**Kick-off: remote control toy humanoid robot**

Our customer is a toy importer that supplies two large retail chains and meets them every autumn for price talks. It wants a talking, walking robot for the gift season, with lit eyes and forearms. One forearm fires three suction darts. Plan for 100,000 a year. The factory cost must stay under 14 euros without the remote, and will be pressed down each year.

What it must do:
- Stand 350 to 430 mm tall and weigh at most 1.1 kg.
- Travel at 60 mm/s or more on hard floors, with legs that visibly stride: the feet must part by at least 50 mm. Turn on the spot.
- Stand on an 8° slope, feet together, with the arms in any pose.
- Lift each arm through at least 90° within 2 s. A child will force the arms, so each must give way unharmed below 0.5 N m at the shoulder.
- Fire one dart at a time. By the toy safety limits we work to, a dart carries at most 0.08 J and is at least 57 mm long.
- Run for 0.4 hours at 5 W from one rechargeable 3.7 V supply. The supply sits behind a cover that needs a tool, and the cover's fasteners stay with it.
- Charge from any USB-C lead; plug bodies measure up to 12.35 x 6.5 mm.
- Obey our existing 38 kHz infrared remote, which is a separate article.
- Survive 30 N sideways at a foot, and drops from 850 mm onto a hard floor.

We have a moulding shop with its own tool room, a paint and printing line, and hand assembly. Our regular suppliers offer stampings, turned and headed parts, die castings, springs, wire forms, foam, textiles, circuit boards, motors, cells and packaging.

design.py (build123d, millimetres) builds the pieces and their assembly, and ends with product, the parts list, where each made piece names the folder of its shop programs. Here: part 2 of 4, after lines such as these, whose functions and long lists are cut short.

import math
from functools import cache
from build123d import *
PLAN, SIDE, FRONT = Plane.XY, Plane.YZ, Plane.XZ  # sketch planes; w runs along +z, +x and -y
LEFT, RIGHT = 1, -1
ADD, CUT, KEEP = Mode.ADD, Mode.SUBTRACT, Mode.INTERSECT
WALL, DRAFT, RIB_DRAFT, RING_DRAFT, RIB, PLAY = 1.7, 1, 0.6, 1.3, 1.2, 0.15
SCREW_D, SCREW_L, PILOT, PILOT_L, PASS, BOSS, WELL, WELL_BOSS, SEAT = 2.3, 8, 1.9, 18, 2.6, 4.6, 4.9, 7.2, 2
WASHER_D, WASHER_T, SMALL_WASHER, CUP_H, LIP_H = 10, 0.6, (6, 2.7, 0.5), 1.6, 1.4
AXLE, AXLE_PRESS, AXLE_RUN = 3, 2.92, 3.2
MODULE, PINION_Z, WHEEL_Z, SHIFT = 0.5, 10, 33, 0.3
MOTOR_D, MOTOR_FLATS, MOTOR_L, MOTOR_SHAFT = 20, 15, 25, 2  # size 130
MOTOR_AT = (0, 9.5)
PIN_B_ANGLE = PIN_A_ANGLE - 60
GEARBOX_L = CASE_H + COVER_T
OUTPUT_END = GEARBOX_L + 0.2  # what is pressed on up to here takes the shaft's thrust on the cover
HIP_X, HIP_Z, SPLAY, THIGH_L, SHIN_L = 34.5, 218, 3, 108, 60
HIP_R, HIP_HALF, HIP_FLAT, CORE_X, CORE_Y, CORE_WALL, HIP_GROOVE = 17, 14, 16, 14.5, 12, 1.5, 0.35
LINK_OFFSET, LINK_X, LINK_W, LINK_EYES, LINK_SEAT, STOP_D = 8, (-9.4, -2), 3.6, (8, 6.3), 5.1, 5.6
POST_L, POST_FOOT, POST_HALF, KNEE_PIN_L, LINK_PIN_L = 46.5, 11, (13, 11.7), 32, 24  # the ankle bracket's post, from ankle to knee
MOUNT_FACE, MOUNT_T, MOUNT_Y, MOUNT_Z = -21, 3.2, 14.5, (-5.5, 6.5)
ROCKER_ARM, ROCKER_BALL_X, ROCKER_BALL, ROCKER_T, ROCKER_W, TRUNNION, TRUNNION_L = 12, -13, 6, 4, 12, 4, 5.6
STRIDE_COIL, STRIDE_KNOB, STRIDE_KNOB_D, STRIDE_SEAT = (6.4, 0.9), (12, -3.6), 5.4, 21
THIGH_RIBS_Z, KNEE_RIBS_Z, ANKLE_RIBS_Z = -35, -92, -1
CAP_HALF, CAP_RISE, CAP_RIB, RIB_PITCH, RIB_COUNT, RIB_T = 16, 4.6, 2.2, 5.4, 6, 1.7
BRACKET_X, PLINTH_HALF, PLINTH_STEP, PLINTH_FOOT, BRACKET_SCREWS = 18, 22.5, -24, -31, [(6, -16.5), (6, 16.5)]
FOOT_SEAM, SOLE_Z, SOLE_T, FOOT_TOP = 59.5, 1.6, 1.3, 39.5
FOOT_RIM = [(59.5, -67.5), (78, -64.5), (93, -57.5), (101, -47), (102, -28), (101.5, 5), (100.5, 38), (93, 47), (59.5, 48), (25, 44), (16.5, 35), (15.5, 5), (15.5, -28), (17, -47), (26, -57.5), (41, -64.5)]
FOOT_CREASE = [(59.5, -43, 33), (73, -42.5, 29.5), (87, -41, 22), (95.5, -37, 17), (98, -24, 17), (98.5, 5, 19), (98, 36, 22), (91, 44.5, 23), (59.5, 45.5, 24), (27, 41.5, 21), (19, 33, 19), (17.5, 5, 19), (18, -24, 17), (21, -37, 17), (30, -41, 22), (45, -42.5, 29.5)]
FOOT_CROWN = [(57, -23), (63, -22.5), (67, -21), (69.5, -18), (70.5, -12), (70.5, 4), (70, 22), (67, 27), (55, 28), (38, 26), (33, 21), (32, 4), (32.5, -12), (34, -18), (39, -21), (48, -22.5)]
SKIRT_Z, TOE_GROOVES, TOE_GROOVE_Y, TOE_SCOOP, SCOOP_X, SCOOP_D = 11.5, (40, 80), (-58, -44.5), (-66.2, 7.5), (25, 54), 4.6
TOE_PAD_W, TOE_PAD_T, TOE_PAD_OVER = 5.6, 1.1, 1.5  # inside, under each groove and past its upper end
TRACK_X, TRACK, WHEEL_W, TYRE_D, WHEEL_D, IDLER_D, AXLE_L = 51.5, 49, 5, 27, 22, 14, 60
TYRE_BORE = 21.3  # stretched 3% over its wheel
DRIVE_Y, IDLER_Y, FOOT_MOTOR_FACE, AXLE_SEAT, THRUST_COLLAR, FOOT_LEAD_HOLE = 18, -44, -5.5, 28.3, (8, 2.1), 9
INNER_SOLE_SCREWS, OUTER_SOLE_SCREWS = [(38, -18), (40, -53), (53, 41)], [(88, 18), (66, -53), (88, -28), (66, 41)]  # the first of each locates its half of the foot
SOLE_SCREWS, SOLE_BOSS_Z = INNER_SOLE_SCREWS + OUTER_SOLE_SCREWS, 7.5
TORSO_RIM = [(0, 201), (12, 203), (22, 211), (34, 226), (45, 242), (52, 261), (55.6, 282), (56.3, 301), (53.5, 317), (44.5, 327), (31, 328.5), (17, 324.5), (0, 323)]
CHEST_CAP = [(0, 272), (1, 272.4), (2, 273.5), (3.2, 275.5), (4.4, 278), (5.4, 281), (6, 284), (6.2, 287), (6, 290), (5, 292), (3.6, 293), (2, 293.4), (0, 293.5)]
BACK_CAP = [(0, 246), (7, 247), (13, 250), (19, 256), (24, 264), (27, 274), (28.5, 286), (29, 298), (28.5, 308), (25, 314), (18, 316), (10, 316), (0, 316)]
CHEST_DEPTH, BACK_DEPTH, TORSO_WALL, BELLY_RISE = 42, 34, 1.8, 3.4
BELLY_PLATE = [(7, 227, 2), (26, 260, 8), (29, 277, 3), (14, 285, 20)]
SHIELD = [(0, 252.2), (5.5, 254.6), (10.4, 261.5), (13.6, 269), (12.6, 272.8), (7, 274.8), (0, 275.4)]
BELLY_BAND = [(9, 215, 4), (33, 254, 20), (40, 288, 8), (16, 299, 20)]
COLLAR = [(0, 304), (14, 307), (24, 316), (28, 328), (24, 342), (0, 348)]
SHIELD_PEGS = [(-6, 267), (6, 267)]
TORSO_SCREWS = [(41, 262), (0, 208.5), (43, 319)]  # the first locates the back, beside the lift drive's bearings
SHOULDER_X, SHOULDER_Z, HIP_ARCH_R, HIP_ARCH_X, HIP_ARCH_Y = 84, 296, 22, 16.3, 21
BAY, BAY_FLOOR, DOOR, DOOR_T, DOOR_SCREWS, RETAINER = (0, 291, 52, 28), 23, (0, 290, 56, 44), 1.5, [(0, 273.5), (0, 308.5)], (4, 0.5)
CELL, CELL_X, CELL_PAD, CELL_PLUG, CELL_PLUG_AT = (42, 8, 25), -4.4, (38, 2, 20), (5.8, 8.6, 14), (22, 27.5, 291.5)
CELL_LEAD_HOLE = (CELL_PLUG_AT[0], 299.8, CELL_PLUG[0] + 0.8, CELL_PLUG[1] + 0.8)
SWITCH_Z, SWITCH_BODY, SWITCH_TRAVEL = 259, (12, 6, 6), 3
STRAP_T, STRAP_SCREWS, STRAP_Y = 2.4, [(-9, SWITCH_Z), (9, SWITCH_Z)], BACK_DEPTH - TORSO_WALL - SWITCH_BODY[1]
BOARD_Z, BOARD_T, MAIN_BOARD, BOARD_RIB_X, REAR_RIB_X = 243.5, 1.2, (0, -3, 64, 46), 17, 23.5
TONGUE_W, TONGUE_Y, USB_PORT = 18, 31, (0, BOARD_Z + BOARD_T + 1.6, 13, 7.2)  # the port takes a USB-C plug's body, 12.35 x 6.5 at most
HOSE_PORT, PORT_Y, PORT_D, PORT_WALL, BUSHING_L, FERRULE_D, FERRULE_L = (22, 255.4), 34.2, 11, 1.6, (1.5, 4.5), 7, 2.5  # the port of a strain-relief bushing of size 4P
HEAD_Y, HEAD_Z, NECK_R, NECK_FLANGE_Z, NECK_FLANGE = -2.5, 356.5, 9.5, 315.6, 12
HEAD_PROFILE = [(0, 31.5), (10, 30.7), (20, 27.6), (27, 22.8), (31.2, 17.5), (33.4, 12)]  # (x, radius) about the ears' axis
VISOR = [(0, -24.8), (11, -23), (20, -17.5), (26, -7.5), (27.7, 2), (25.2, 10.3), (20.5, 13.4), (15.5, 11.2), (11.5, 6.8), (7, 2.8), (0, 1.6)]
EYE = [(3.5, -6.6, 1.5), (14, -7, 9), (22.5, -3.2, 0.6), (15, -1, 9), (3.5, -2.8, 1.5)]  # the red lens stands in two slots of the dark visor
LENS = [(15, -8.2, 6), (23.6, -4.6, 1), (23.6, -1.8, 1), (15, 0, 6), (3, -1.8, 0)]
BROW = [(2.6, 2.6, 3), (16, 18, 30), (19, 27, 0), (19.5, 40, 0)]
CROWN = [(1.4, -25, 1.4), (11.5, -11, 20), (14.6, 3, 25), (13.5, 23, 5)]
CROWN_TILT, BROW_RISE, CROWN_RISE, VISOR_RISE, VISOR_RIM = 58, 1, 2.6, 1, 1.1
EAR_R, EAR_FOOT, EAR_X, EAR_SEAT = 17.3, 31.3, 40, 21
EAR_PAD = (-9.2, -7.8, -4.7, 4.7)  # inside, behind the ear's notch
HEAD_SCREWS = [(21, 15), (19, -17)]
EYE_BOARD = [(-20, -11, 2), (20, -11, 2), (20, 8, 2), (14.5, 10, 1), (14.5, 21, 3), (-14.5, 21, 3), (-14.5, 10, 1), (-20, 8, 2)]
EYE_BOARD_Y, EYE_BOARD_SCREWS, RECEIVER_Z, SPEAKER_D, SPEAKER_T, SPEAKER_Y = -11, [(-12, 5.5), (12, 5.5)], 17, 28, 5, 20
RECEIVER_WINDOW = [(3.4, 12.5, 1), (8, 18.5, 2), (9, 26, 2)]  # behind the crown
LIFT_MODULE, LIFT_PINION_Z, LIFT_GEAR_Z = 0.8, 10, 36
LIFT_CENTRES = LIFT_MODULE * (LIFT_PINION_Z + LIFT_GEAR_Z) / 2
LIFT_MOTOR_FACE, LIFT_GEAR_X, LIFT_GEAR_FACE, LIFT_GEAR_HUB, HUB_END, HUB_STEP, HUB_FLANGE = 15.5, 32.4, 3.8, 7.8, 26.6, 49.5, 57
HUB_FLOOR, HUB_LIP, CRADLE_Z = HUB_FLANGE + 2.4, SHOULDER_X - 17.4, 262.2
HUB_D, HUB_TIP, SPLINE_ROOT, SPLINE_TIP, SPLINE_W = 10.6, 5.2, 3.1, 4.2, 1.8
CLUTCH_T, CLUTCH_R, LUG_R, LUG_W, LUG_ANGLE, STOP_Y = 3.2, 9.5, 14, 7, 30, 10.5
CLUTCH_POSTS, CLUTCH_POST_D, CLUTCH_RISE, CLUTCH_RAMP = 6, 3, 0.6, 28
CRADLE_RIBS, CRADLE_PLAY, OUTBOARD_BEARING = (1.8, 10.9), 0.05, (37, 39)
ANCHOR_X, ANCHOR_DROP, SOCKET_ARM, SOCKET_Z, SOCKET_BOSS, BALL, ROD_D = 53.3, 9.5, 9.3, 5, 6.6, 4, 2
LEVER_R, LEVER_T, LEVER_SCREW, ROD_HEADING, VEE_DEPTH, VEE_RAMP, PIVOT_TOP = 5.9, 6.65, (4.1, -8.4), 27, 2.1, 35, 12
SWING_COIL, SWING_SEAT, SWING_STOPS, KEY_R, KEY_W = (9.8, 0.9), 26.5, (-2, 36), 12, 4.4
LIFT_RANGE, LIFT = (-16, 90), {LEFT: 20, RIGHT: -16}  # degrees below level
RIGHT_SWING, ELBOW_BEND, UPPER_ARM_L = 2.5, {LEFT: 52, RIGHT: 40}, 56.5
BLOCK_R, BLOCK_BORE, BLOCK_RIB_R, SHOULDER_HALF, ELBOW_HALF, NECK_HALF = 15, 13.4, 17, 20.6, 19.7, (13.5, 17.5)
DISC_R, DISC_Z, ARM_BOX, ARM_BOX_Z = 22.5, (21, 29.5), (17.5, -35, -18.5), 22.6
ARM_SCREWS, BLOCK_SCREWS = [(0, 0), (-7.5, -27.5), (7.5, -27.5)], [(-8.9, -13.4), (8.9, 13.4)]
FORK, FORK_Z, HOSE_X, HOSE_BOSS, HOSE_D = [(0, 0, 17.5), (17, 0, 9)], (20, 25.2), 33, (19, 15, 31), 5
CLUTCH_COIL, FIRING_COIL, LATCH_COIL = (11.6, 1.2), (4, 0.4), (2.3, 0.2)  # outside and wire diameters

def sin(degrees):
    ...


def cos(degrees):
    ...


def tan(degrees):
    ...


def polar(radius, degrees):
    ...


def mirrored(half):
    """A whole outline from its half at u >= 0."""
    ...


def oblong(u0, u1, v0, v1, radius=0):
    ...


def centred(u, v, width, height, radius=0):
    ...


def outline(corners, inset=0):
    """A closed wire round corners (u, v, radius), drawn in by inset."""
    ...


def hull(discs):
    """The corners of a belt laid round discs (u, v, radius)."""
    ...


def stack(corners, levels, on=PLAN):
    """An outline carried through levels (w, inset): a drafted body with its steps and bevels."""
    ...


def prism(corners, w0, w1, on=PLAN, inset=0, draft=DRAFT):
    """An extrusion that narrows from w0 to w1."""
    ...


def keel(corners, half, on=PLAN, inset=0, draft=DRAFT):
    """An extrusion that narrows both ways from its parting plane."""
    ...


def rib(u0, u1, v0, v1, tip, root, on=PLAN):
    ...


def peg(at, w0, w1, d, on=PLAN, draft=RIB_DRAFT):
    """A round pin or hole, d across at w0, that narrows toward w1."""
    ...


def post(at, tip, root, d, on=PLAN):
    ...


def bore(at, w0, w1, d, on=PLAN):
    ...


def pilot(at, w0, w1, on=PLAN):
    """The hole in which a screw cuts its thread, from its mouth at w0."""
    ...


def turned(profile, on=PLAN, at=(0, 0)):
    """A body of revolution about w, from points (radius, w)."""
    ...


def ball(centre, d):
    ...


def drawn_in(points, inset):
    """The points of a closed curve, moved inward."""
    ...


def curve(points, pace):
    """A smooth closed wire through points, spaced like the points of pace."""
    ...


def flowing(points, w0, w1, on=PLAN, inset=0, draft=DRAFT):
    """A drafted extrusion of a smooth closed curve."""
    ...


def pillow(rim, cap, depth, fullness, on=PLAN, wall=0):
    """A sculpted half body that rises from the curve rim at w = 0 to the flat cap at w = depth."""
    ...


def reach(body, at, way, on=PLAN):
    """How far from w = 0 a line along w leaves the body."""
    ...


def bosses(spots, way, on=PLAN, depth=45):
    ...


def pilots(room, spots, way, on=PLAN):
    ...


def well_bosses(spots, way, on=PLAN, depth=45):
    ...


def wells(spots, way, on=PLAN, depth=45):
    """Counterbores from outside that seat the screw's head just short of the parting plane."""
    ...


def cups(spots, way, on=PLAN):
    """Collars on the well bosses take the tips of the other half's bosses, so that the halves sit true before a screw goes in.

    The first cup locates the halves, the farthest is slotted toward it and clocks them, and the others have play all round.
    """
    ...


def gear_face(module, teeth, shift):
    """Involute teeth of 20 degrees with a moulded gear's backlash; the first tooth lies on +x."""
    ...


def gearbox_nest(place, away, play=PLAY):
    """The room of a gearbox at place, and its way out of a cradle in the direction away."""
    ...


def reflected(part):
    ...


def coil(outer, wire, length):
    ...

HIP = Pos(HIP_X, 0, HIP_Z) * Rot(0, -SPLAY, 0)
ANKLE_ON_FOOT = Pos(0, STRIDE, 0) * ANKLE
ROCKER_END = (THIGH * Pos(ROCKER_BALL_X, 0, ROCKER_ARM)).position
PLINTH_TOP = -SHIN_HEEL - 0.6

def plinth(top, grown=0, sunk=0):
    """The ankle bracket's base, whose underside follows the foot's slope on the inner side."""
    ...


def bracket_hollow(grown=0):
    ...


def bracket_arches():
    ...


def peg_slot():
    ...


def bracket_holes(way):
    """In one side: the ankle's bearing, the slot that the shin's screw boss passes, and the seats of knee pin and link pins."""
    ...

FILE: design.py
def make_ankle_bracket():
    """A stepped plinth, screwed into the foot, under the block on which the shin rocks. Its post rises inside the shin to the knee."""
    low, step = ANKLE_RIBS_Z - CAP_HALF - 0.3, PLINTH_STEP
    with BuildPart() as bracket:
        add(plinth(step))
        add([prism(centred(0, 0, 2 * PLINTH_HALF - 0.6, 28, 1), step, PLINTH_TOP, draft=2), prism(centred(0, 0, 2 * PLINTH_HALF - 5, 40, 1), step, step + 2.6, draft=15)])
        add(prism(centred(0, 0, 2 * CORE_X + 1, 34, 0.5), step, low, draft=3))
        add(prism(centred(0, 0, 2 * BRACKET_X, 2 * CORE_Y + 0.6, 1), PLINTH_TOP, POST_FOOT, draft=RIB_DRAFT))
        add(prism(centred(0, 0, 2 * POST_HALF[0], 2 * POST_HALF[1], 1.5), POST_FOOT, POST_L + 4, draft=RIB_DRAFT))
        add(prism(oblong(LINK_X[0] - 0.2, 0.2 - LINK_X[0], -15, 15), POST_L - 7, POST_L + 5, draft=-RIB_DRAFT), mode=CUT)  # the fork for the links' eyes
        with BuildPart(mode=CUT):
            add(bracket_hollow())
            add([post(at, -45, low, BOSS) for at in BRACKET_SCREWS], mode=CUT)
        add([pilot(at, PLINTH_FOOT, step + 1.4) for at in BRACKET_SCREWS], mode=CUT)
        add([*bracket_holes(-1), *bracket_holes(1)], mode=CUT)
        add([peg_slot(), *bracket_arches()], mode=CUT)
    return bracket.part


# Feet


def foot_body(wall=0):
    """Skirt, toe and instep, with a crease between each and the next."""
    ring = lambda points: curve([(x, y, z - (0.9 * wall if z > SOLE_Z else 0)) for x, y, z in drawn_in(points, 0.9 * wall)], FOOT_RIM)
    blend = lambda a, b, bulge: [((p[0] + q[0]) / 2, (p[1] + q[1]) / 2, (p[2] + q[2]) / 2 + bulge * (q[2] - p[2])) for p, q in zip(a, b)]
    base, skirt = [(*p, SOLE_Z) for p in FOOT_RIM], [(*p, SKIRT_Z) for p in drawn_in(FOOT_RIM, 0.5)]
    lip, crown = [(x, y, z + 0.8) for x, y, z in drawn_in(FOOT_CREASE, 0.3)], [(*p, FOOT_TOP) for p in FOOT_CROWN]
    bands = [[base, skirt], [skirt, blend(skirt, FOOT_CREASE, 0.1), FOOT_CREASE], [FOOT_CREASE, lip], [lip, blend(lip, crown, 0.12), crown]]
    faces = [face for band in bands for face in Shell.make_loft([ring(points) for points in band]).faces()]
    return Solid(Shell([Face(ring(base)), *faces, Face(ring(crown))])).fix()


def foot_gearbox(side):
    """Both gearboxes lie the same way round, with their motors toward +x."""
    return Plane((side * TRACK_X + FOOT_MOTOR_FACE, DRIVE_Y, TYRE_D / 2), x_dir=(0, -1, 0), z_dir=(-1, 0, 0)).location * Rot(0, 0, -PIN_B_ANGLE)


def foot_nest(side, away):
    nest = gearbox_nest(foot_gearbox(side), (0, 0, away))
    return nest if side == LEFT else reflected(nest)


def gearbox_middle(side):
    return TRACK_X + side * (FOOT_MOTOR_FACE - GEARBOX_L / 2)


AXLES = [(DRIVE_Y, TYRE_D / 2), (IDLER_Y, IDLER_D / 2)]


def axle_seats(root):
    """Half bearings for both ends of both axles."""
    return [rib(TRACK_X + way * AXLE_SEAT - 1, TRACK_X + way * AXLE_SEAT + 1, y - 4.5, y + 4.5, z, root) for y, z in AXLES for way in (-1, 1)]


def axle_bores():
    return [bore(at, TRACK_X - AXLE_L / 2 - 0.3, TRACK_X + AXLE_L / 2 + 0.3, AXLE_RUN, SIDE) for at in AXLES]


def toe_groove(x, sunk=0):
    """A groove that follows the toe's slope."""
    body = foot_skin()
    start, end = [Vector(x, y, reach(body, (x, y), 1) + 0.9 - sunk) for y in TOE_GROOVE_Y]
    length = (end - start).length
    section = [(0, -1.4), (1.3, -0.8), (1.9, 0.6), (1.9, length - 0.6), (1.3, length + 0.8), (0, length + 1.4)]
    return turned(section, Plane(start, x_dir=(1, 0, 0), z_dir=end - start))


def toe_scoop():
    y, z = TOE_SCOOP
    return prism([(y + SCOOP_D / 2, z - SCOOP_D / 2 + 0.1, 2), (y + SCOOP_D / 2, z + SCOOP_D / 2 - 0.1, 2), (-90, z + SCOOP_D / 2 + 1, 0), (-90, z - SCOOP_D / 2 - 1, 0)], *SCOOP_X, SIDE, draft=0)


def toe_pads(hollow):
    """Keep a wall under the grooves and behind the scoop"""
    (start, end), floor, low = TOE_GROOVE_Y, TOE_SCOOP[0] + SCOOP_D / 2, TOE_SCOOP[1] - SCOOP_D / 2
    with BuildPart() as pads:
        add([rib(x - TOE_PAD_W / 2, x + TOE_PAD_W / 2, start, end + TOE_PAD_OVER, SOLE_BOSS_Z, FOOT_TOP) for x in TOE_GROOVES])
        add(Pos(0, 0, -TOE_PAD_T) * hollow, mode=CUT)
        add(rib(SCOOP_X[0], SCOOP_X[1] + RIB, floor - SCOOP_D, floor + RIB, low - RIB, FOOT_TOP))
    return pads.part.solids()


@cache
def foot_skin():
    return foot_body()


@cache
def foot_shell():
    """The whole upper of the left foot, before it is split at its seam."""
    hollow = foot_body(WALL)
    with BuildPart() as room:
        add(hollow)
        add(ANKLE_ON_FOOT * plinth(0, WALL, WALL), mode=CUT)
        add([*[post(at, SOLE_BOSS_Z, 45, BOSS) for at in SOLE_SCREWS], *axle_seats(45)], mode=CUT)
        add(toe_pads(hollow), mode=CUT)
    with BuildPart() as foot:
        add(foot_skin())
        add(room.part, mode=CUT)
        add(ANKLE_ON_FOOT * plinth(0, PLAY), mode=CUT)
        add([*axle_bores(), *[pilot(at, SOLE_BOSS_Z, reach(hollow, at, 1) - 1) for at in SOLE_SCREWS]], mode=CUT)
        add([bore(tuple((ANKLE_ON_FOOT * Pos(*at, PLINTH_FOOT - 1)).position)[:2], 33, 45, PASS + 0.2) for at in BRACKET_SCREWS], mode=CUT)
        add(bore((TRACK_X - 1.5, 0), 33, 45, FOOT_LEAD_HOLE), mode=CUT)  # the motor's lead passes with its plug
        add([toe_groove(x) for x in TOE_GROOVES], mode=CUT)
        add(toe_scoop(), mode=CUT)
    return foot.part


def foot_half(side, way):
    x = gearbox_middle(side)
    with BuildPart() as half:
        add(foot_shell())
        add(prism(oblong(FOOT_SEAM + way * 0.05, FOOT_SEAM + way * 60, -80, 60), 0, 50, draft=0), mode=KEEP)
        if (x - FOOT_SEAM) * way > 0:
            with BuildPart():  # holds the gearbox down
                add(rib(x - RIB / 2, x + RIB / 2, DRIVE_Y - 18, DRIVE_Y + 4, 26, FOOT_TOP - 3 + (x - TRACK_X) * tan(SPLAY)))
                add(foot_nest(side, -1), mode=CUT)
    return half.part if side == LEFT else reflected(half.part)


def make_left_foot_inner():
    return foot_half(LEFT, -1)


def make_left_foot_outer():
    return foot_half(LEFT, 1)


def make_right_foot_inner():
    return foot_half(RIGHT, -1)


def make_right_foot_outer():
    return foot_half(RIGHT, 1)


def sole(side):
    """Carries the gearbox and the lower halves of the axle bearings."""
    top, x = SOLE_Z + SOLE_T, gearbox_middle(side)
    with BuildPart() as plate:
        add(flowing(FOOT_RIM, SOLE_Z, top, inset=WALL + 0.2))
        add([*axle_seats(top), *[post(at, SOLE_BOSS_Z, top, WELL_BOSS) for at in SOLE_SCREWS]])
        add([Pos(0, 0, SOLE_BOSS_Z) * cup for spots in (INNER_SOLE_SCREWS, OUTER_SOLE_SCREWS) for cup in cups(spots, -1)])
        with BuildPart():  # the gearbox's cradle, with a shoulder at each end
            add([rib(x - RIB / 2, x + RIB / 2, DRIVE_Y - 25, DRIVE_Y + 18, TYRE_D / 2, top), rib(x - 9, x + 9, DRIVE_Y - 12, DRIVE_Y - 12 + RIB, 9, top)])
            add(foot_nest(side, 1), mode=CUT)
        behind = TRACK_X + side * (FOOT_MOTOR_FACE + MOTOR_L + 0.2 + RIB / 2)
        add(rib(behind - RIB / 2, behind + RIB / 2, DRIVE_Y + 3, DRIVE_Y + 11, 16, top))  # keeps the motor in its sleeve
        add([Pos(0, 0, SOLE_BOSS_Z) * well for well in wells(SOLE_SCREWS, -1, depth=8)], mode=CUT)
        add(axle_bores(), mode=CUT)
        for y, length, way in ((DRIVE_Y, 19.5, 1), (IDLER_Y, 13.5, 1), (IDLER_Y, 13.5, -1)):  # one tyre, outboard, so that nothing scrubs in a turn
            add(prism(centred(TRACK_X + way * TRACK / 2, y, WHEEL_W + 0.8, length, 1), top, 0, draft=0), mode=CUT)
    return plate.part if side == LEFT else reflected(plate.part)


def make_left_sole():
    return sole(LEFT)


def make_right_sole():
    return sole(RIGHT)


def wheel(d):
    half, lean = WHEEL_W / 2, 0.06
    with BuildPart() as part:
        add(turned([(AXLE_PRESS / 2, -half), (3, -half), (3 + lean, -0.8), (d / 2 - 1.5 - lean, -0.8), (d / 2 - 1.5, -half), (d / 2 - lean, -half), (d / 2, 0), (d / 2 - lean, half), (d / 2 - 1.5, half), (d / 2 - 1.5 - lean, 0.8), (3 + lean, 0.8), (3, half), (AXLE_PRESS / 2, half)]))
    return part.part


def make_drive_wheel():
    return wheel(WHEEL_D)


def make_idler_wheel():
    return wheel(IDLER_D)


def make_thrust_collar():
    """With the output gear it holds the drive axle endwise on the gearbox's cover."""
    with BuildPart() as collar:
        add(peg((0, 0), 0, THRUST_COLLAR[1], THRUST_COLLAR[0]))
        add(bore((0, 0), 0, THRUST_COLLAR[1], AXLE_PRESS), mode=CUT)
    return collar.part


def make_tyre():
    with BuildPart() as tyre:
        Cylinder(TYRE_D / 2, WHEEL_W)
        fillet(tyre.edges().filter_by(GeomType.CIRCLE), 1)
        Cylinder(TYRE_BORE / 2, WHEEL_W, mode=CUT)
    return tyre.part


# Torso, split between chest and back

BELLY = Plane((0, -31, 227), x_dir=(1, 0, 0), z_dir=(0, -cos(7), -sin(7))).shift_origin((0, -31 + 227 * tan(7), 0))
LIFT_GEARBOX = Plane((LIFT_MOTOR_FACE, 0, SHOULDER_Z - LIFT_CENTRES), x_dir=(0, 0, -1), z_dir=(1, 0, 0)).location
HALF_TURN = Rot(0, 0, 180)
CLUTCH_X = LIFT_GEAR_X + LIFT_GEAR_FACE


@cache
def torso_body(way, wall=0):
    if way > 0:
        return pillow(mirrored(TORSO_RIM), mirrored(CHEST_CAP), CHEST_DEPTH, 2.45, FRONT, wall)
    return pillow(mirrored(TORSO_RIM), mirrored(BACK_CAP), -BACK_DEPTH, 2.5, FRONT, wall)

def raised(rise, region):
    with BuildPart() as panel:
        add(torso_body(1, -rise))
        add(region, mode=KEEP)
    return panel.part


def belly_plate(wall=0):
    return raised(BELLY_RISE - wall, stack(mirrored(BELLY_PLATE), [(-8, wall - 1.2), (-1.5, wall - 1), (10, wall + 6.5)], BELLY))


def socket(centre, way_out):
    """The seat of a ball-ended rod, with the mouth in which its neck swings."""
    mouth = Solid.make_cone(1.15, 1.15 + 7 * tan(23), 7, Plane(centre, z_dir=way_out))
    return [ball(centre, BALL + 0.16), mouth]


def board_slot(x, edge, way):
    """A rib whose slot, with its lead-in, takes the main board's edge."""
    with BuildPart() as slot:
        add(rib(x - RIB / 2, x + RIB / 2, BOARD_Z - 2.5, BOARD_Z + BOARD_T + 2.5, way * (edge - 3), way * 50, FRONT))
        add(stack(oblong(-40, 40, BOARD_Z - 0.08, BOARD_Z + BOARD_T + 0.08), [(way * (edge - 3), -0.9), (way * (edge - 2), 0), (way * (edge + 0.2), 0)], FRONT), mode=CUT)
    return slot.part


def torso_ribs(way):
    """Cradles and outboard bearings for the lift gearboxes, pockets for hip mounts, board and neck, and the inner bearings of the shoulders."""
    root, found, shaft_z = way * 50, [], SHOULDER_Z - LIFT_CENTRES
    web = lambda x0, x1, z0, z1, tip=0: rib(min(x0, x1), max(x0, x1), z0, z1, way * tip, root, FRONT)
    for side in (LEFT, RIGHT):
        with BuildPart() as cradle:
            add([web(x - RIB / 2, x + RIB / 2, CRADLE_Z, 291, 4) for at in CRADLE_RIBS for x in [side * (LIFT_MOTOR_FACE + at)]])
            add(web(side * (LIFT_MOTOR_FACE - 3), side * (LIFT_MOTOR_FACE + GEARBOX_L + 3), CRADLE_Z, CRADLE_Z + RIB, 9))
            add(gearbox_nest(LIFT_GEARBOX if side == LEFT else HALF_TURN * LIFT_GEARBOX, (0, way, 0), CRADLE_PLAY), mode=CUT)
        with BuildPart() as pocket:  # grips the end of a hip mount
            add(prism(oblong(MOUNT_FACE - MOUNT_T - 1.5, MOUNT_FACE + 1.5, MOUNT_Z[0] - 1.5, MOUNT_Z[1] + 1.5), way * 11.8, way * 32, FRONT, draft=-RIB_DRAFT))
            add(stack(oblong(MOUNT_FACE - MOUNT_T, MOUNT_FACE, *MOUNT_Z), [(way * 11.8, -0.45), (way * 12.3, -0.06), (way * (MOUNT_Y + 0.05), -0.03)], FRONT), mode=CUT)
            add(prism(oblong(MOUNT_FACE - MOUNT_T, MOUNT_FACE, MOUNT_Z[0] + 1, MOUNT_Z[1] - 1), way * MOUNT_Y, way * 33, FRONT, draft=RIB_DRAFT), mode=CUT)  # cored out behind two ledges
        found += [*cradle.part.solids(), (HIP if side == LEFT else HALF_TURN * HIP * HALF_TURN) * (pocket.part if side == LEFT else reflected(pocket.part))]
        found.append(web(*[side * x for x in OUTBOARD_BEARING], shaft_z - 4.1, shaft_z + 3.9))
        if way > 0:
            x, z, half = side * STRIDE_KNOB[0], ROCKER_END.Z, STRIDE_COIL[0] / 2  # a spigot and four fins seat the stride spring
            found += [post((x, z), STRIDE_SEAT - 3, root, STRIDE_COIL[0] - 2 * STRIDE_COIL[1] - 0.6, FRONT), web(x - half, x + half, z - 0.6, z + 0.6, STRIDE_SEAT), web(x - 0.6, x + 0.6, z - half, z + half, STRIDE_SEAT)]
        slots = [(BOARD_RIB_X, MAIN_BOARD[3] / 2 - MAIN_BOARD[1] - 2)] if way > 0 else [(TONGUE_W / 2 - 1.4, TONGUE_Y), (REAR_RIB_X, MAIN_BOARD[3] / 2 + MAIN_BOARD[1])]
        found += [board_slot(side * x, edge, way) for x, edge in slots]
        found += [web(side * (HUB_END + 0.3), side * (HUB_END + 2.2), SHOULDER_Z - 5.8, SHOULDER_Z + 7), post((side * ANCHOR_X, SHOULDER_Z - ANCHOR_DROP), 0, way * 20, SOCKET_BOSS, FRONT)]
        brace = CELL_LEAD_HOLE[1] - CELL_LEAD_HOLE[3] / 2 - RIB if (side, way) == (LEFT, -1) else SHOULDER_Z  # one stands below the hole for the cell's lead
        found.append(web(side * 15, side * (HUB_END + 1), brace - RIB / 2, brace + RIB / 2, 6))  # braces the bearing against a pull on the arm
        lean = LUG_ANGLE - LIFT_RANGE[0] if way < 0 else LIFT_RANGE[1] - LUG_ANGLE
        top = (STOP_Y * cos(lean) - LUG_W / 2) / sin(lean) + 2
        with BuildPart() as stop:  # the clutch plate's lug lands flat on it at the end of the lift
            add(web(side * (CLUTCH_X + 1), side * (CLUTCH_X + 2.6), SHOULDER_Z - 18, SHOULDER_Z + top, STOP_Y))
            add(Pos(0, 0, SHOULDER_Z) * Rot(way * lean, 0, 0) * prism(centred(0, LUG_R, LUG_W + 0.1, 2 * LUG_R), -50, 50, SIDE, draft=0), mode=CUT)
        found.append(stop.part)
    behind = MOTOR_L - LIFT_MOTOR_FACE + 0.2  # keeps this half's lift motor in its sleeve
    found.append(web(way * behind, way * (behind + RIB), shaft_z - 4, shaft_z + 4, MOTOR_AT[1] + 5.3))
    found += [web(-4.5, 4.5, ROCKER_END.Z + z, ROCKER_END.Z + z + 1.8) for z in (-ROCKER_T / 2 - 2.1, ROCKER_T / 2 + 0.9)]
    found += [web(-NECK_FLANGE - 1.4, NECK_FLANGE + 1.4, z, z + RIB) for z in (NECK_FLANGE_Z - RIB - 0.3, NECK_FLANGE_Z + 1.9)]
    found += [web(side * (NECK_FLANGE + 0.3), side * (NECK_FLANGE + 1.5), NECK_FLANGE_Z - 1, NECK_FLANGE_Z + 2.5) for side in (LEFT, RIGHT)]
    return found


def torso_openings(way):
    """Hip arches, shoulder and shaft bearings, rod sockets, the rocker's bearings and the neck: all open to the parting."""
    found = [bore((0, 0), ROCKER_END.Z - 8, ROCKER_END.Z + 8, TRUNNION + 0.15)]
    found.append(prism(hull([(0, HEAD_Y, NECK_R + 0.3), (0, HEAD_Y + way * 12, NECK_R + 0.5)]), NECK_FLANGE_Z - 3, 335, draft=0))
    for side in (LEFT, RIGHT):
        arch = [(side * HIP_ARCH_X, 195, 0), (side * 70, 195, 0), (side * 70, HIP_Z + HIP_ARCH_R, 0), (side * HIP_ARCH_X, HIP_Z + HIP_ARCH_R, 15)]
        found += [prism(arch, -2 * way, way * HIP_ARCH_Y, FRONT), bore((0, SHOULDER_Z), side * 50, side * 60, HUB_D + 0.35, SIDE)]
        found += [bore((0, SHOULDER_Z), side * HUB_END, side * 31, LIFT_GEAR_HUB + 0.2, SIDE), bore((side * ANCHOR_X, SHOULDER_Z - ANCHOR_DROP), 0, way * 5, 2.6, FRONT)]
        found.append(bore((0, SHOULDER_Z - LIFT_CENTRES), side * (OUTBOARD_BEARING[0] - 0.5), side * (OUTBOARD_BEARING[1] + 1), AXLE + 0.12, SIDE))
        found += socket((side * ANCHOR_X, 0, SHOULDER_Z - ANCHOR_DROP), (side * cos(14), 0, sin(14)))
    return found


def torso_lip(play=0):
    """The back's tongue, which stands in a rebate of the chest. It stops short of the shoulders."""
    with BuildPart() as lip:
        add(flowing(mirrored(TORSO_RIM), -0.3, LIP_H + 2 * play, FRONT, TORSO_WALL / 2 - play))
        add(flowing(mirrored(TORSO_RIM), LIP_H + 0.3, -0.4, FRONT, TORSO_WALL - 0.06 + 3 * play), mode=CUT)
        add(prism(oblong(-70, 70, SHOULDER_Z - 14 + 3 * play, SHOULDER_Z + 8 - 3 * play), -1, 3, FRONT, draft=0), mode=CUT)
    return lip.part


def bay(wall=0):
    """The cell's bay with the door's rebate, sunk into the back."""
    return [prism(centred(*BAY, 2), -BACK_DEPTH - 1, wall - BAY_FLOOR, FRONT, -wall), prism(centred(*DOOR, 3), -BACK_DEPTH - 1, DOOR_T + wall - BACK_DEPTH, FRONT, -wall - PLAY)]


def port_rooms(grown=0):
    """Behind each hose port the wall is thinned for the bushing's barb."""
    return [peg(at, BUSHING_L[1] + 2 - PORT_Y, PORT_WALL - grown - PORT_Y, PORT_D + 1.8 + grown, FRONT) for at in mirrored([HOSE_PORT])]


def make_chest():
    spots = mirrored(TORSO_SCREWS)
    with BuildPart() as room:
        add(torso_body(1, TORSO_WALL))
        add(belly_plate(TORSO_WALL + 0.6))
        add([*torso_ribs(1), *bosses(spots, 1, FRONT)], mode=CUT)
    with BuildPart() as collar:
        add(flowing(mirrored(COLLAR), 0, 45, FRONT))
        add(flowing(mirrored(COLLAR), 45, -1, FRONT, 3.2), mode=CUT)
    with BuildPart() as chest:
        add(torso_body(1))
        add(raised(1.1, prism(mirrored(BELLY_BAND), 15, 50, FRONT)))
        add(belly_plate())
        add(raised(1.6, collar.part))
        add(room.part, mode=CUT)
        add(torso_lip(0.06), mode=CUT)
        add(torso_openings(1), mode=CUT)
        add([*pilots(torso_body(1, TORSO_WALL), spots, 1, FRONT), *[bore(at, 30, 50, 3.1, FRONT) for at in SHIELD_PEGS]], mode=CUT)
    return chest.part


def make_back():
    spots, ports, switch = mirrored(TORSO_SCREWS), mirrored([HOSE_PORT]), centred(0, SWITCH_Z, SWITCH_BODY[0], SWITCH_BODY[2])
    inside, seat, cell_end = TORSO_WALL - BACK_DEPTH, DOOR_T - BACK_DEPTH, CELL_X + CELL[0] / 2 + 0.4
    with BuildPart() as room:
        add([torso_body(-1, TORSO_WALL), *port_rooms()])
        add([*bay(1.5), *[post(at, 10.6 - BACK_DEPTH, -40, BOSS + 1.6, FRONT) for at in DOOR_SCREWS], prism(switch, inside + 5, -40, FRONT, -1.3, -DRAFT)], mode=CUT)
        add([*torso_ribs(-1), *well_bosses(spots, -1, FRONT)], mode=CUT)
        add([post(at, -STRAP_Y, -40, BOSS, FRONT) for at in STRAP_SCREWS], mode=CUT)
    with BuildPart() as back:
        add(torso_body(-1))
        add([post(at, -PORT_Y, -28, PORT_D + 4.5, FRONT) for at in ports])
        add(room.part, mode=CUT)
        add([torso_lip(), *cups(spots, -1, FRONT)])
        add([*torso_openings(-1), *bay()], mode=CUT)
        add(rib(cell_end, cell_end + RIB, BAY[1] - 6, BAY[1] + BAY[3] / 2, -BAY_FLOOR - CELL[1], -BAY_FLOOR, FRONT))  # parts the cell from its plug
        add([*wells(spots, -1, FRONT), *[pilot(at, seat - 0.1, -20, FRONT) for at in DOOR_SCREWS], *[bore(at, seat, seat + RETAINER[1] + 0.1, RETAINER[0] + 0.2, FRONT) for at in DOOR_SCREWS]], mode=CUT)
        add([*[bore(at, -30, -40, PORT_D, FRONT) for at in ports], prism(centred(*USB_PORT, 0.5), -30, -40, FRONT, draft=0)], mode=CUT)
        add([prism(switch, inside, -20, FRONT, -0.1, -RIB_DRAFT), prism(centred(0, SWITCH_Z, 3.8 + SWITCH_TRAVEL, 3.6), -40, -30, FRONT, draft=0)], mode=CUT)
        add([pilot(at, -STRAP_Y, inside - 0.3, FRONT) for at in STRAP_SCREWS], mode=CUT)
        add(prism(centred(*CELL_LEAD_HOLE, 1), -BAY_FLOOR - 1, 1.6 - BAY_FLOOR, FRONT, draft=0), mode=CUT)  # the board's lead comes through here with its socket
    return back.part


def make_belly_shield():
    with BuildPart() as shield:
        add(raised(BELLY_RISE + 1.7, flowing(mirrored(SHIELD), 30, 50, FRONT, -0.6, 3)))
        add(torso_body(1, -BELLY_RISE - 0.04), mode=CUT)
        add([bore(at, depth - 2.6, depth + 0.8, 3, FRONT) for at in SHIELD_PEGS for depth in [reach(torso_body(1, -BELLY_RISE), at, 1, FRONT)]])
    return shield.part


def make_battery_door():
    """Screwed shut, as a toy's must be. A retainer keeps each screw in it, and a foam pad holds the cell and lets it swell."""
    with BuildPart() as door:
        add(prism(centred(*DOOR, 3), -BACK_DEPTH, DOOR_T - BACK_DEPTH, FRONT))
        add([bore(at, -40, -30, PASS, FRONT) for at in DOOR_SCREWS], mode=CUT)
    return door.part


def make_cell():
    with BuildPart() as cell:
        Box(*CELL)
        fillet(cell.edges().filter_by(Axis.X), 2)
    return cell.part


def make_switch():
    with BuildPart() as switch:
        Box(*SWITCH_BODY, align=(Align.CENTER, Align.MAX, Align.CENTER))
        add([bore((x, 0), SWITCH_BODY[1], SWITCH_BODY[1] + 3, 0.8, FRONT) for x in (-3, 0, 3)])
        add(prism(centred(0, 0, 3.04 + SWITCH_TRAVEL, 3.1), 0, 2, FRONT, draft=0), mode=CUT)
        add(prism(centred(0, 0, 5.1 + SWITCH_TRAVEL, 4.1), 0.6, 2.2, FRONT, draft=0), mode=CUT)
    return switch.part


def make_switch_knob():
    with BuildPart() as knob:
        add([prism(centred(0, 0, 3, 3), -4.5, 1, FRONT, draft=0), prism(centred(0, 0, 5, 4), 0.65, 2.15, FRONT, draft=0)])
    return knob.part


def make_switch_strap():
    with BuildPart() as strap:
        with BuildSketch():
            SlotCenterToCenter(2 * STRAP_SCREWS[1][0], 7.4)
            RectangleRounded(8.4, 2.4, 1, mode=CUT)
            with Locations([(x, 0) for x, _ in STRAP_SCREWS]):
                Circle(PASS / 2, mode=CUT)
        extrude(amount=STRAP_T)
    return strap.part


def make_main_board():
    """Two notches locate it in the chest; a tongue carries the charging socket to the back."""
    with BuildPart() as board:
        with BuildSketch():
            RectangleRounded(*MAIN_BOARD[2:], 3)
            RectangleRounded(TONGUE_W, TONGUE_Y - MAIN_BOARD[1], 0.5, align=(Align.CENTER, Align.MIN))
            with Locations([(x, -MAIN_BOARD[3] / 2) for x in (-BOARD_RIB_X, BOARD_RIB_X)]):
                SlotOverall(4, 1.6, rotation=90, mode=CUT)
        extrude(amount=BOARD_T)
    return board.part


# Head, round its own middle


def head_body(facing, sweep=180, wall=0):
    """The skull turned about the ears' axis, over sweep degrees about the elevation facing (0 is the front)."""
    profile = drawn_in([*[(-x, r) for x, r in HEAD_PROFILE[:0:-1]], *HEAD_PROFILE, (34, 6), (-34, 6)], wall)[:-2]
    points = [(x, -r, 0) for x, r in profile]
    ends = [points[-1], (points[-1][0], 0, 0), (points[0][0], 0, 0), points[0]]
    section = Face(Wire([Edge.make_spline(points), *Wire.make_polygon(ends, close=False).edges()]))
    return Solid.revolve(section.rotate(Axis.X, -facing - sweep / 2), sweep, Axis.X)


def skull(way, wall=0):
    return head_body(90 - 90 * way, wall=wall)


def receiver_window(inset=0):
    return prism(mirrored(RECEIVER_WINDOW), 10, 34, FRONT, inset - 0.3)


def head_half(way):
    """The front carries visor and eye board, the back the speaker behind its grille."""
    spots, flange = mirrored(HEAD_SCREWS), NECK_FLANGE_Z - HEAD_Z
    with BuildPart() as brow:
        add(skull(way, -BROW_RISE))
        add(prism(mirrored(BROW), 0, way * 40, FRONT, -0.5), mode=KEEP)
    with BuildPart() as neck:
        add([bore((0, 0), flange, -28, 2 * NECK_R), keel(oblong(-NECK_FLANGE, NECK_FLANGE, flange, flange + 1.6), NECK_FLANGE - 1, FRONT, draft=RIB_DRAFT)])
        add(prism(oblong(-20, 20, -50, 0), 0, way * 20, FRONT, draft=0), mode=KEEP)
    with BuildPart() as room:
        add(skull(way, WALL))
        add([bore((0, 0), flange - 1, -25, 2 * NECK_R - 3), bore((0, 0), -36, 36, EAR_SEAT, SIDE)])
        if way > 0:
            add([*bosses(spots, 1, FRONT), *[post(at, -EYE_BOARD_Y, 40, BOSS, FRONT) for at in EYE_BOARD_SCREWS]], mode=CUT)
        else:
            with BuildPart() as seat:
                add(post((0, 0), SPEAKER_T - SPEAKER_Y, -40, SPEAKER_D + 2.6, FRONT))
                add([peg((0, 0), 0, -40, SPEAKER_D - 2, FRONT), post((0, 0), -SPEAKER_Y, 0, SPEAKER_D + 0.06, FRONT)], mode=CUT)
    if way < 0:
        with BuildPart() as room_left:
            add(room.part)
            add([seat.part, *well_bosses(spots, -1, FRONT)], mode=CUT)
        room = room_left
    with BuildPart() as half:
        add([skull(way), brow.part, neck.part])
        add(room.part, mode=CUT)
        if way > 0:
            with BuildPart(mode=CUT):  # the visor's rebate
                add(flowing(mirrored(VISOR), 5, 40, FRONT, -0.1, 0))
                add(head_body(0, 200, 0.6), mode=CUT)
            add([prism(mirrored(LENS), 15, 40, FRONT, -0.2, 0), receiver_window()], mode=CUT)
            add([*pilots(skull(1, WALL), spots, 1, FRONT), *[pilot(at, -EYE_BOARD_Y, 20, FRONT) for at in EYE_BOARD_SCREWS]], mode=CUT)
        else:
            add(cups(spots, -1, FRONT))
            add(wells(spots, -1, FRONT), mode=CUT)
            add([bore(polar(r, 360 * k / n), -22, -40, 2, FRONT) for r, n in ((0, 1), (4.5, 6), (9, 12)) for k in range(n)], mode=CUT)
    return half.part


def make_front_of_head():
    return head_half(1)


def make_back_of_head():
    return head_half(-1)


def eyes(inset=0):
    return [prism([(side * u, v, r) for u, v, r in EYE], 15, 40, FRONT, inset, 0) for side in (LEFT, RIGHT)]


def make_visor():
    with BuildPart() as field:  # stands a step above the rim
        add(head_body(0, 165, -VISOR_RISE))
        add(flowing(mirrored(VISOR), 5, 40, FRONT, VISOR_RIM, 0), mode=KEEP)
    with BuildPart() as visor:
        add(head_body(0, 170, 0.4 - VISOR_RISE))
        add(flowing(mirrored(VISOR), 5, 40, FRONT, draft=0), mode=KEEP)
        add(field.part)
        add(head_body(0, 180, 0.56), mode=CUT)
        add(eyes(-0.06), mode=CUT)
    return visor.part


def make_eye_lens():
    with BuildPart() as bars:
        add(eyes())
        add(head_body(0, 160, 0.1 - VISOR_RISE), mode=KEEP)
    with BuildPart() as lens:
        add(head_body(0, 170, 0.62))
        add(prism(mirrored(LENS), 15, 40, FRONT, draft=0), mode=KEEP)
        add(bars.part)
        add(head_body(0, 180, 1.8), mode=CUT)
    return lens.part


def make_crown():
    with BuildPart() as pad:  # sits in the receiver's window
        add(head_body(0, 140, -BROW_RISE - 0.5))
        add(head_body(0, 160, 0.8 - BROW_RISE), mode=CUT)
        add(Rot(CROWN_TILT, 0, 0) * receiver_window(0.15), mode=KEEP)
        add(prism(oblong(-12, 12, -25, -3), 12, 40, FRONT, draft=0), mode=KEEP)
    with BuildPart() as crown:
        add(head_body(0, 150, -CROWN_RISE))
        add(head_body(0, 160, -BROW_RISE - 0.04), mode=CUT)
        add(prism(mirrored(CROWN), 12, 40, FRONT, draft=0), mode=KEEP)
        add(pad.part)
    return crown.part


def make_ear():
    rim = HEAD_PROFILE[-1][0] + 0.05
    with BuildPart() as ear:
        add(turned([(EAR_R, EAR_FOOT), (EAR_R - 0.1, 33.4), (16.3, 35), (13.5, 36.8), (10.5, 37.8), (7.6, 38.3), (6.8, EAR_X - 0.7), (5.4, EAR_X), (0, EAR_X + 0.1),
                    (0, EAR_X - 1.6), (5.3, EAR_X - 1.8), (6, 36.7), (8.9, 36.2), (9, 31), (10.4, 31), (10.44, rim), (12.2, rim), (15, 32.5)], SIDE))
        add(rib(*EAR_PAD, rim, EAR_X - 3, SIDE))
        add(prism([(-20, -15, 0), (-8, -10.5, 1), (-9.5, 0, 20), (-8, 10.5, 1), (-20, 15, 0)], 34.9, 45, SIDE, draft=-4), mode=CUT)
        add(prism([(-20, -13, 0), (-12.6, -9.5, 1), (-14.2, 0, 20), (-12.6, 9.5, 1), (-20, 13, 0)], 29, 45, SIDE, draft=0), mode=CUT)
    return ear.part


def make_speaker():
    with BuildPart() as speaker:
        add(turned([(0, 1.2), (SPEAKER_D / 2 - 2, 0.4), (SPEAKER_D / 2 - 1.6, 0), (SPEAKER_D / 2, 0), (SPEAKER_D / 2, 2.4), (7, 3.2), (7, SPEAKER_T), (0, SPEAKER_T)]))
        add(prism(centred(0, -10, 8, 3), 2, 3.6, draft=0))  # solder tags
    return speaker.part


def make_eye_board():
    with BuildPart() as board:
        extrude(Face(outline(EYE_BOARD)), amount=BOARD_T, dir=(0, 0, 1))
        add([bore(at, 0, BOARD_T, PASS) for at in EYE_BOARD_SCREWS], mode=CUT)
    return board.part


# Shoulders. Hub, clutch and gear lie along +x, as on the left side; the right ones are turned over.


def spline(first):
    """Six straight splines, the first at that angle."""
    corners = [(SPLINE_ROOT, -SPLINE_W / 2), (SPLINE_TIP, -SPLINE_W / 2), (SPLINE_TIP, SPLINE_W / 2), (SPLINE_ROOT, SPLINE_W / 2)]
    return [(u * cos(a) - v * sin(a), u * sin(a) + v * cos(a), 0) for a in range(first, first + 360, 60) for u, v in corners]


CLUTCH_SPOTS = [polar(CLUTCH_POSTS, angle) for angle in range(30, 360, 60)]  # between the splines


def make_lift_pinion():
    length = CLUTCH_X + 0.2 - LIFT_MOTOR_FACE - OUTPUT_END
    with BuildPart() as pinion:
        extrude(gear_face(LIFT_MODULE, LIFT_PINION_Z, SHIFT), amount=length, dir=(0, 0, 1))
        add(bore((0, 0), 0, length, AXLE_PRESS), mode=CUT)
    return pinion.part


def make_lift_gear():
    with BuildPart() as gear:
        extrude(SIDE.offset(LIFT_GEAR_X) * gear_face(LIFT_MODULE, LIFT_GEAR_Z, -SHIFT), amount=LIFT_GEAR_FACE, dir=(1, 0, 0))
        add(peg((0, 0), LIFT_GEAR_X, CLUTCH_X - 2.4, 22.5, SIDE, DRAFT), mode=CUT)
        add(post((0, 0), HUB_END, CLUTCH_X, LIFT_GEAR_HUB, SIDE))
        add([post((0, 0), HUB_END, CLUTCH_X, HUB_TIP + 0.12, SIDE), *[bore(at, LIFT_GEAR_X, CLUTCH_X, CLUTCH_POST_D + 0.04, SIDE) for at in CLUTCH_SPOTS]], mode=CUT)
    return gear.part


def make_clutch_plate():
    """Six low cones press into the lift gear's holes. Their ramps are flat enough to push the plate along its splines when the arm is forced."""
    r, tip = CLUTCH_POST_D / 2, CLUTCH_X - CLUTCH_RISE
    with BuildPart() as plate:
        add([bore((0, 0), CLUTCH_X, CLUTCH_X + CLUTCH_T, 2 * CLUTCH_R, SIDE), prism(oblong(-LUG_W / 2, LUG_W / 2, 0, LUG_R), CLUTCH_X + 0.4, CLUTCH_X + CLUTCH_T, SIDE, draft=0)])
        add([turned([(0, tip), (r - CLUTCH_RISE / tan(CLUTCH_RAMP), tip), (r, CLUTCH_X), (0, CLUTCH_X)], SIDE, at) for at in CLUTCH_SPOTS])
        add(prism(spline(0), CLUTCH_X, CLUTCH_X + CLUTCH_T, SIDE, -0.12, -RIB_DRAFT), mode=CUT)
    return plate.part


def make_clutch_spring():
    return coil(*CLUTCH_COIL, HUB_STEP - CLUTCH_X - CLUTCH_T)


def rod_slot():
    inner, outer, angles = 4.1, 11.6, (58, 180, 302)
    near, far = [polar(inner, a) for a in angles], [polar(outer, a) for a in (62, 180, 298)]
    sector = Face(Wire([Edge.make_three_point_arc(*near), Edge.make_line(near[2], far[2]), Edge.make_three_point_arc(*far[::-1]), Edge.make_line(far[0], near[0])]))
    return Solid.extrude(SIDE.offset(HUB_FLANGE) * sector, (3, 0, 0))


def make_shoulder_hub():
    """A grey cup on the lift axis; the clutch plate drives its splines, and the swing rod passes through its floor."""
    floor, lip = HUB_FLOOR, HUB_LIP
    with BuildPart() as hub:
        add(stack(centred(0, 0, 32.4, 41, 2), [(HUB_FLANGE, 1.4), (HUB_FLANGE + 1.6, 0.15), (lip, 0)], SIDE))
        add(prism(centred(0, 0, 28.3, 37.3, 0.6), floor, lip, SIDE, draft=-DRAFT), mode=CUT)
        add([post((0, 0), HUB_STEP, HUB_FLANGE, HUB_D, SIDE), post((0, 0), HUB_END, CLUTCH_X + 0.1, HUB_TIP, SIDE)])
        add(prism(spline(LUG_ANGLE), CLUTCH_X + 0.1, HUB_STEP, SIDE, draft=-RIB_DRAFT))
        add([rib(2.3, 12, z - 0.75, z + 0.75, floor + 6, floor, SIDE) for z in (-2.6, 2.6)])  # stiffen the spoke
        add(rod_slot(), mode=CUT)
        add([peg((0, 0), floor, HUB_STEP + 2, 4.6, SIDE), peg((0, 0), floor, CLUTCH_X, 2.9, SIDE), pilot((0, 0), HUB_END, CLUTCH_X, SIDE)], mode=CUT)
        add([post(at, floor + 2, floor, 6.6, SIDE) for at in BLOCK_SCREWS])
        add([Pos(floor + 2.4, 0, 0) * well for well in wells(BLOCK_SCREWS, -1, SIDE, 8)], mode=CUT)
    return hub.part


def ribbed_drum(half):
    """The black drum of an imitation servo, with six ribs round it."""
    profile = [(0, -half), (BLOCK_BORE - 0.4, -half), (BLOCK_R, 0.5 - half)]
    for k in range(RIB_COUNT):
        z = (k - (RIB_COUNT - 1) / 2) * RIB_PITCH
        profile += [(BLOCK_R, z - 1.05), (BLOCK_RIB_R, z - 0.6), (BLOCK_RIB_R, z + 0.6), (BLOCK_R, z + 1.05)]
    return turned([*profile, (BLOCK_R, half - 0.5), (BLOCK_BORE - 0.4, half), (0, half)])


def drum_bore(way):
    return post((0, 0), 0, way * 40, 2 * BLOCK_BORE - 0.33)


def drum_key():
    """Runs in a notch of each spigot, and ends the swing of an arm that is forced."""
    return keel(oblong(KEY_R, BLOCK_R - 0.5, -KEY_W / 2, KEY_W / 2), SHOULDER_HALF - 0.5, draft=RIB_DRAFT)


def block_pocket():
    end = HUB_FLOOR - SHOULDER_X
    with BuildPart() as pocket:
        add(prism(centred(0, 0, 25, 34), end, -3, SIDE, draft=RIB_DRAFT))
        add([prism(centred(1.25 * y, 1.17 * z, 9.6, 9.6, 2), end + 2, 0, SIDE, draft=-RIB_DRAFT) for y, z in BLOCK_SCREWS], mode=CUT)
    return pocket.part


def make_shoulder_block():
    end = HUB_FLOOR - SHOULDER_X
    with BuildPart() as block:
        add([ribbed_drum(SHOULDER_HALF), prism(centred(0, 0, 28, 37, 0.6), end, 0, SIDE, draft=-RIB_DRAFT)])
        add([block_pocket(), drum_bore(-1), drum_bore(1), *[pilot(at, end + 2, -12, SIDE) for at in BLOCK_SCREWS]], mode=CUT)
        add(drum_key())
    return block.part


def shoulder(side):
    return Pos(0, 0, SHOULDER_Z) * Rot(LIFT[side], 0, 0)


def rod_ends(side, lift, swing):
    """The ball in the torso's wall and the ball in the upper arm."""
    arm = Pos(side * SHOULDER_X, 0, SHOULDER_Z) * Rot(lift, 0, 0) * Rot(0, 0, side * swing)
    return Vector(side * ANCHOR_X, 0, SHOULDER_Z - ANCHOR_DROP), (arm * Pos(0, -SOCKET_ARM, SOCKET_Z)).position

ROD_L = math.dist(*map(tuple, rod_ends(RIGHT, LIFT[RIGHT], RIGHT_SWING)))


def swing_at(lift):
    """How far the rod turns an arm outward at this lift."""
    low, high = -20, 60
    for _ in range(40):
        swing = (low + high) / 2
        low, high = (swing, high) if math.dist(*map(tuple, rod_ends(LEFT, lift, swing))) < ROD_L else (low, swing)
    return swing


def make_swing_rod():
    """Anchored below the lift axis, it turns the arm outward as the arm is lowered."""
    with BuildPart() as rod:
        add(turned([(0, 0), (ROD_D / 2, 0), (ROD_D / 2, 12), (1.4, 14), (1.4, ROD_L - 8), (ROD_D / 2, ROD_L - 6), (ROD_D / 2, ROD_L), (0, ROD_L)], SIDE))
        with Locations((0, 0), (ROD_L, 0)):
            Sphere(BALL / 2)
    return rod.part


def vee(foot):
    """The roof on which the swing lever sits, down to the level foot."""
    half = (VEE_DEPTH - foot) / tan(VEE_RAMP)
    return [(half, foot, 0), (0, VEE_DEPTH, 0), (-half, foot, 0)]


def lever_groove():
    return prism(vee(0), -LEVER_R - 1, LEVER_R + 1, SIDE, draft=0)


def swing_lever():
    """Holds the rod's ball. Its spring keeps it on the arm's roof ribs; a forced arm lifts it up their slopes, and is then drawn back."""
    seat = (0, -SOCKET_ARM)
    with BuildPart() as lever:
        add(prism(hull([(0, 0, LEVER_R), (*seat, SOCKET_BOSS / 2), (*LEVER_SCREW, BOSS / 2 + 0.2)]), 0, LEVER_T, draft=RIB_DRAFT))
        add([lever_groove(), post((0, 0), 0, LEVER_T, WELL_BOSS + 0.4), pilot(LEVER_SCREW, LEVER_T, 0)], mode=CUT)
        add([ball((*seat, SOCKET_Z), BALL + 0.16), post(seat, SOCKET_Z, LEVER_T, BALL + 0.2)], mode=CUT)
        add(Pos(*seat) * Rot(0, 0, -ROD_HEADING) * prism(oblong(-7, -0.6, -ROD_D / 2 - 0.4, ROD_D / 2 + 0.4), 1.6, LEVER_T, draft=-RIB_DRAFT), mode=CUT)
    return lever.part


def make_left_swing_lever():
    return swing_lever()


def make_right_swing_lever():
    return reflected(swing_lever())


def make_swing_spring():
    return coil(*SWING_COIL, SWING_SEAT - LEVER_T)


# Upper arms; way is 1 for the top half and -1 for the bottom one


def arm_box(way, wall=0):
    levels = [(0, wall), (way * (ARM_BOX_Z - 3 - 0.4 * wall), wall + 0.3), (way * (ARM_BOX_Z - 0.8 - 0.8 * wall), wall + 1.1), (way * (ARM_BOX_Z - wall), 0.5 * wall + 2.8)]
    return stack(oblong(-ARM_BOX[0], ARM_BOX[0], *ARM_BOX[1:], 3.6), levels)


def neck_opening(way):
    return prism(oblong(-NECK_HALF[0], NECK_HALF[0], ARM_BOX[1] - 0.3, -30), 0, way * (NECK_HALF[1] + 0.1), inset=-0.35)


def shoulder_disc(way, wall=0):
    low, top = DISC_Z[0] - wall, DISC_Z[1] - wall
    rim = DISC_R - wall
    return turned([(r, way * z) for r, z in [(0, low), (rim, low), (rim - 0.1, top - 3.6), (rim - 0.7, top - 2), (rim - 2, top - 0.7), (rim - 4, top - 0.1), (0, top)]])


def portal(way, y0, y1, half, top=DISC_Z[0]):
    """The rim of the box that faces the drum; it leans so that the core draws from under the disc."""
    return Solid.make_loft([outline(oblong(-half + lean, half - lean, y0 + lean, y1 + lean)).translate((0, 0, way * z)) for z, lean in ((0, 0), (top, top * tan(RIB_DRAFT)))], ruled=True)


def key_notch(way):
    """The room of the shoulder block's key from stop to stop."""
    corner = lambda swing, u, v: (*tuple(Vector(u, v).rotate(Axis.Z, -swing))[:2], 0)
    (inward, outward), half = SWING_STOPS, KEY_W / 2 - 0.12
    return prism([corner(outward, 10, -half), corner(outward, 16, -half), corner(inward, 16, half), corner(inward, 10, half)], way * 16, way * DISC_Z[0], draft=RIB_DRAFT)


@cache
def upper_arm(way):
    """The disc's spigot turns in the shoulder block; the box grips the elbow block's neck. The bottom's middle boss is the swing lever's pivot."""
    pivot, ceiling = ARM_SCREWS[0], way * (DISC_Z[1] - 1)
    with BuildPart() as spigot:
        add(peg((0, 0), way * 17, ceiling, 2 * BLOCK_BORE - 0.35, draft=-RING_DRAFT))
        add([peg((0, 0), way * 17, ceiling, 2 * BLOCK_BORE - 2.7, draft=RING_DRAFT), key_notch(way)], mode=CUT)
    with BuildPart() as room:
        add(shoulder_disc(way, WALL))
        add([spigot.part, portal(way, -40, ARM_BOX[2] + 0.1, DISC_R, DISC_Z[1])], mode=CUT)
        add([arm_box(way, WALL), neck_opening(way)])
    with BuildPart() as half:
        add([shoulder_disc(way), arm_box(way), portal(way, ARM_BOX[2] - 3.9, ARM_BOX[2] + 0.1, ARM_BOX[0] + 0.3)])
        add(prism(hull([(0, 0, DISC_R - 0.4), (-10.5, -25, 4), (10.5, -25, 4)]), way * DISC_Z[0], way * (ARM_BOX_Z + 1), draft=25))
        add(room.part, mode=CUT)
        spans = [(PIVOT_TOP, ceiling), *[(0, way * (ARM_BOX_Z - 1))] * 2]
        add([spigot.part, *[post(at, *span, BOSS if way > 0 else WELL_BOSS) for at, span in zip(ARM_SCREWS, spans)]])
        add([rib(x - 0.7, x + 0.7, -28, ELBOW_NECK - UPPER_ARM_L - 1.8, way * 13, spans[1][1]) for x in (-10, 10)])  # hook behind the end wall of the elbow's neck
        if way > 0:  # four fins seat and centre the swing spring
            outer, inner = SWING_COIL[0] / 2 + 0.3, SWING_COIL[0] / 2 - SWING_COIL[1] - 0.25
            add([Rot(0, 0, turn) * rib(-r, r, -0.6, 0.6, z, ceiling) for turn in (0, 90) for r, z in ((outer, SWING_SEAT), (inner, SWING_SEAT - 2.5))])
            add([pilot(at, start, end - 1) for at, (start, end) in zip(ARM_SCREWS, spans)], mode=CUT)
        else:
            with BuildPart():  # the roof ribs
                add(prism([*vee(VEE_DEPTH - 0.75), (-1.4, ceiling, 0), (1.4, ceiling, 0)], -LEVER_R - 1, LEVER_R + 1, SIDE, draft=0))
                add(post(pivot, VEE_DEPTH, ceiling, 2 * LEVER_R), mode=KEEP)
            add([Pos(0, 0, start) * cup for cup, (start, _) in zip(cups(ARM_SCREWS, -1), spans)])
            add([Pos(0, 0, start) * wells([at], -1)[0] for at, (start, _) in zip(ARM_SCREWS, spans)], mode=CUT)
    return half.part


def make_left_upper_arm_top():
    return upper_arm(1)


def make_left_upper_arm_bottom():
    return upper_arm(-1)


def make_right_upper_arm_top():
    return reflected(upper_arm(1))


def make_right_upper_arm_bottom():
    return reflected(upper_arm(-1))


ELBOW_NECK = UPPER_ARM_L + ARM_BOX[2] - WALL - 0.8
MOTOR_NOTCH = Rot(0, 0, ELBOW_BEND[RIGHT] - 90)


def elbow_hollow():
    """What the side core forms: drum, neck, and the notch for the launcher's motor."""
    neck = oblong(1.6 - NECK_HALF[0], NECK_HALF[0] - 1.6, 0, ELBOW_NECK - 1.6, 0.8)
    return [post((0, 0), -20, 40, 2 * BLOCK_BORE - 0.22), prism(neck, -20, 40, inset=0.05, draft=-RIB_DRAFT), MOTOR_NOTCH * prism(oblong(0, 19, -11.55, 11.55), 0.5, 40, draft=-DRAFT)]


def make_elbow_block():
    with BuildPart() as block:
        add([ribbed_drum(ELBOW_HALF), keel(oblong(0, ELBOW_NECK, -NECK_HALF[1], NECK_HALF[1]), NECK_HALF[0], SIDE, draft=RIB_DRAFT)])
        add(elbow_hollow(), mode=CUT)
    return block.part


def make_elbow_frame():
    back = UPPER_ARM_L + ARM_BOX[1] - 0.1
    with BuildPart() as frame:
        add(stack(centred(0, 0, 31.6, 2 * ELBOW_HALF, 1.5), [(-back, 0), (2.5 - back, 0.05), (3 - back, 0.5), (-9, 0.65)], FRONT))
        add(prism(centred(0, 0, 2 * NECK_HALF[0], 2 * NECK_HALF[1]), -8, -back - 1, FRONT, -0.2, 0.5), mode=CUT)
        add([bore((0, 0), -25, 25, 2 * BLOCK_R + 0.3), bore((0, 0), -15.2, 15.2, 2 * BLOCK_RIB_R + 0.3)], mode=CUT)
    return frame.part


# Forearms

HOSE_MOUTH = HOSE_BOSS[2] - WALL - 0.2 - FERRULE_L
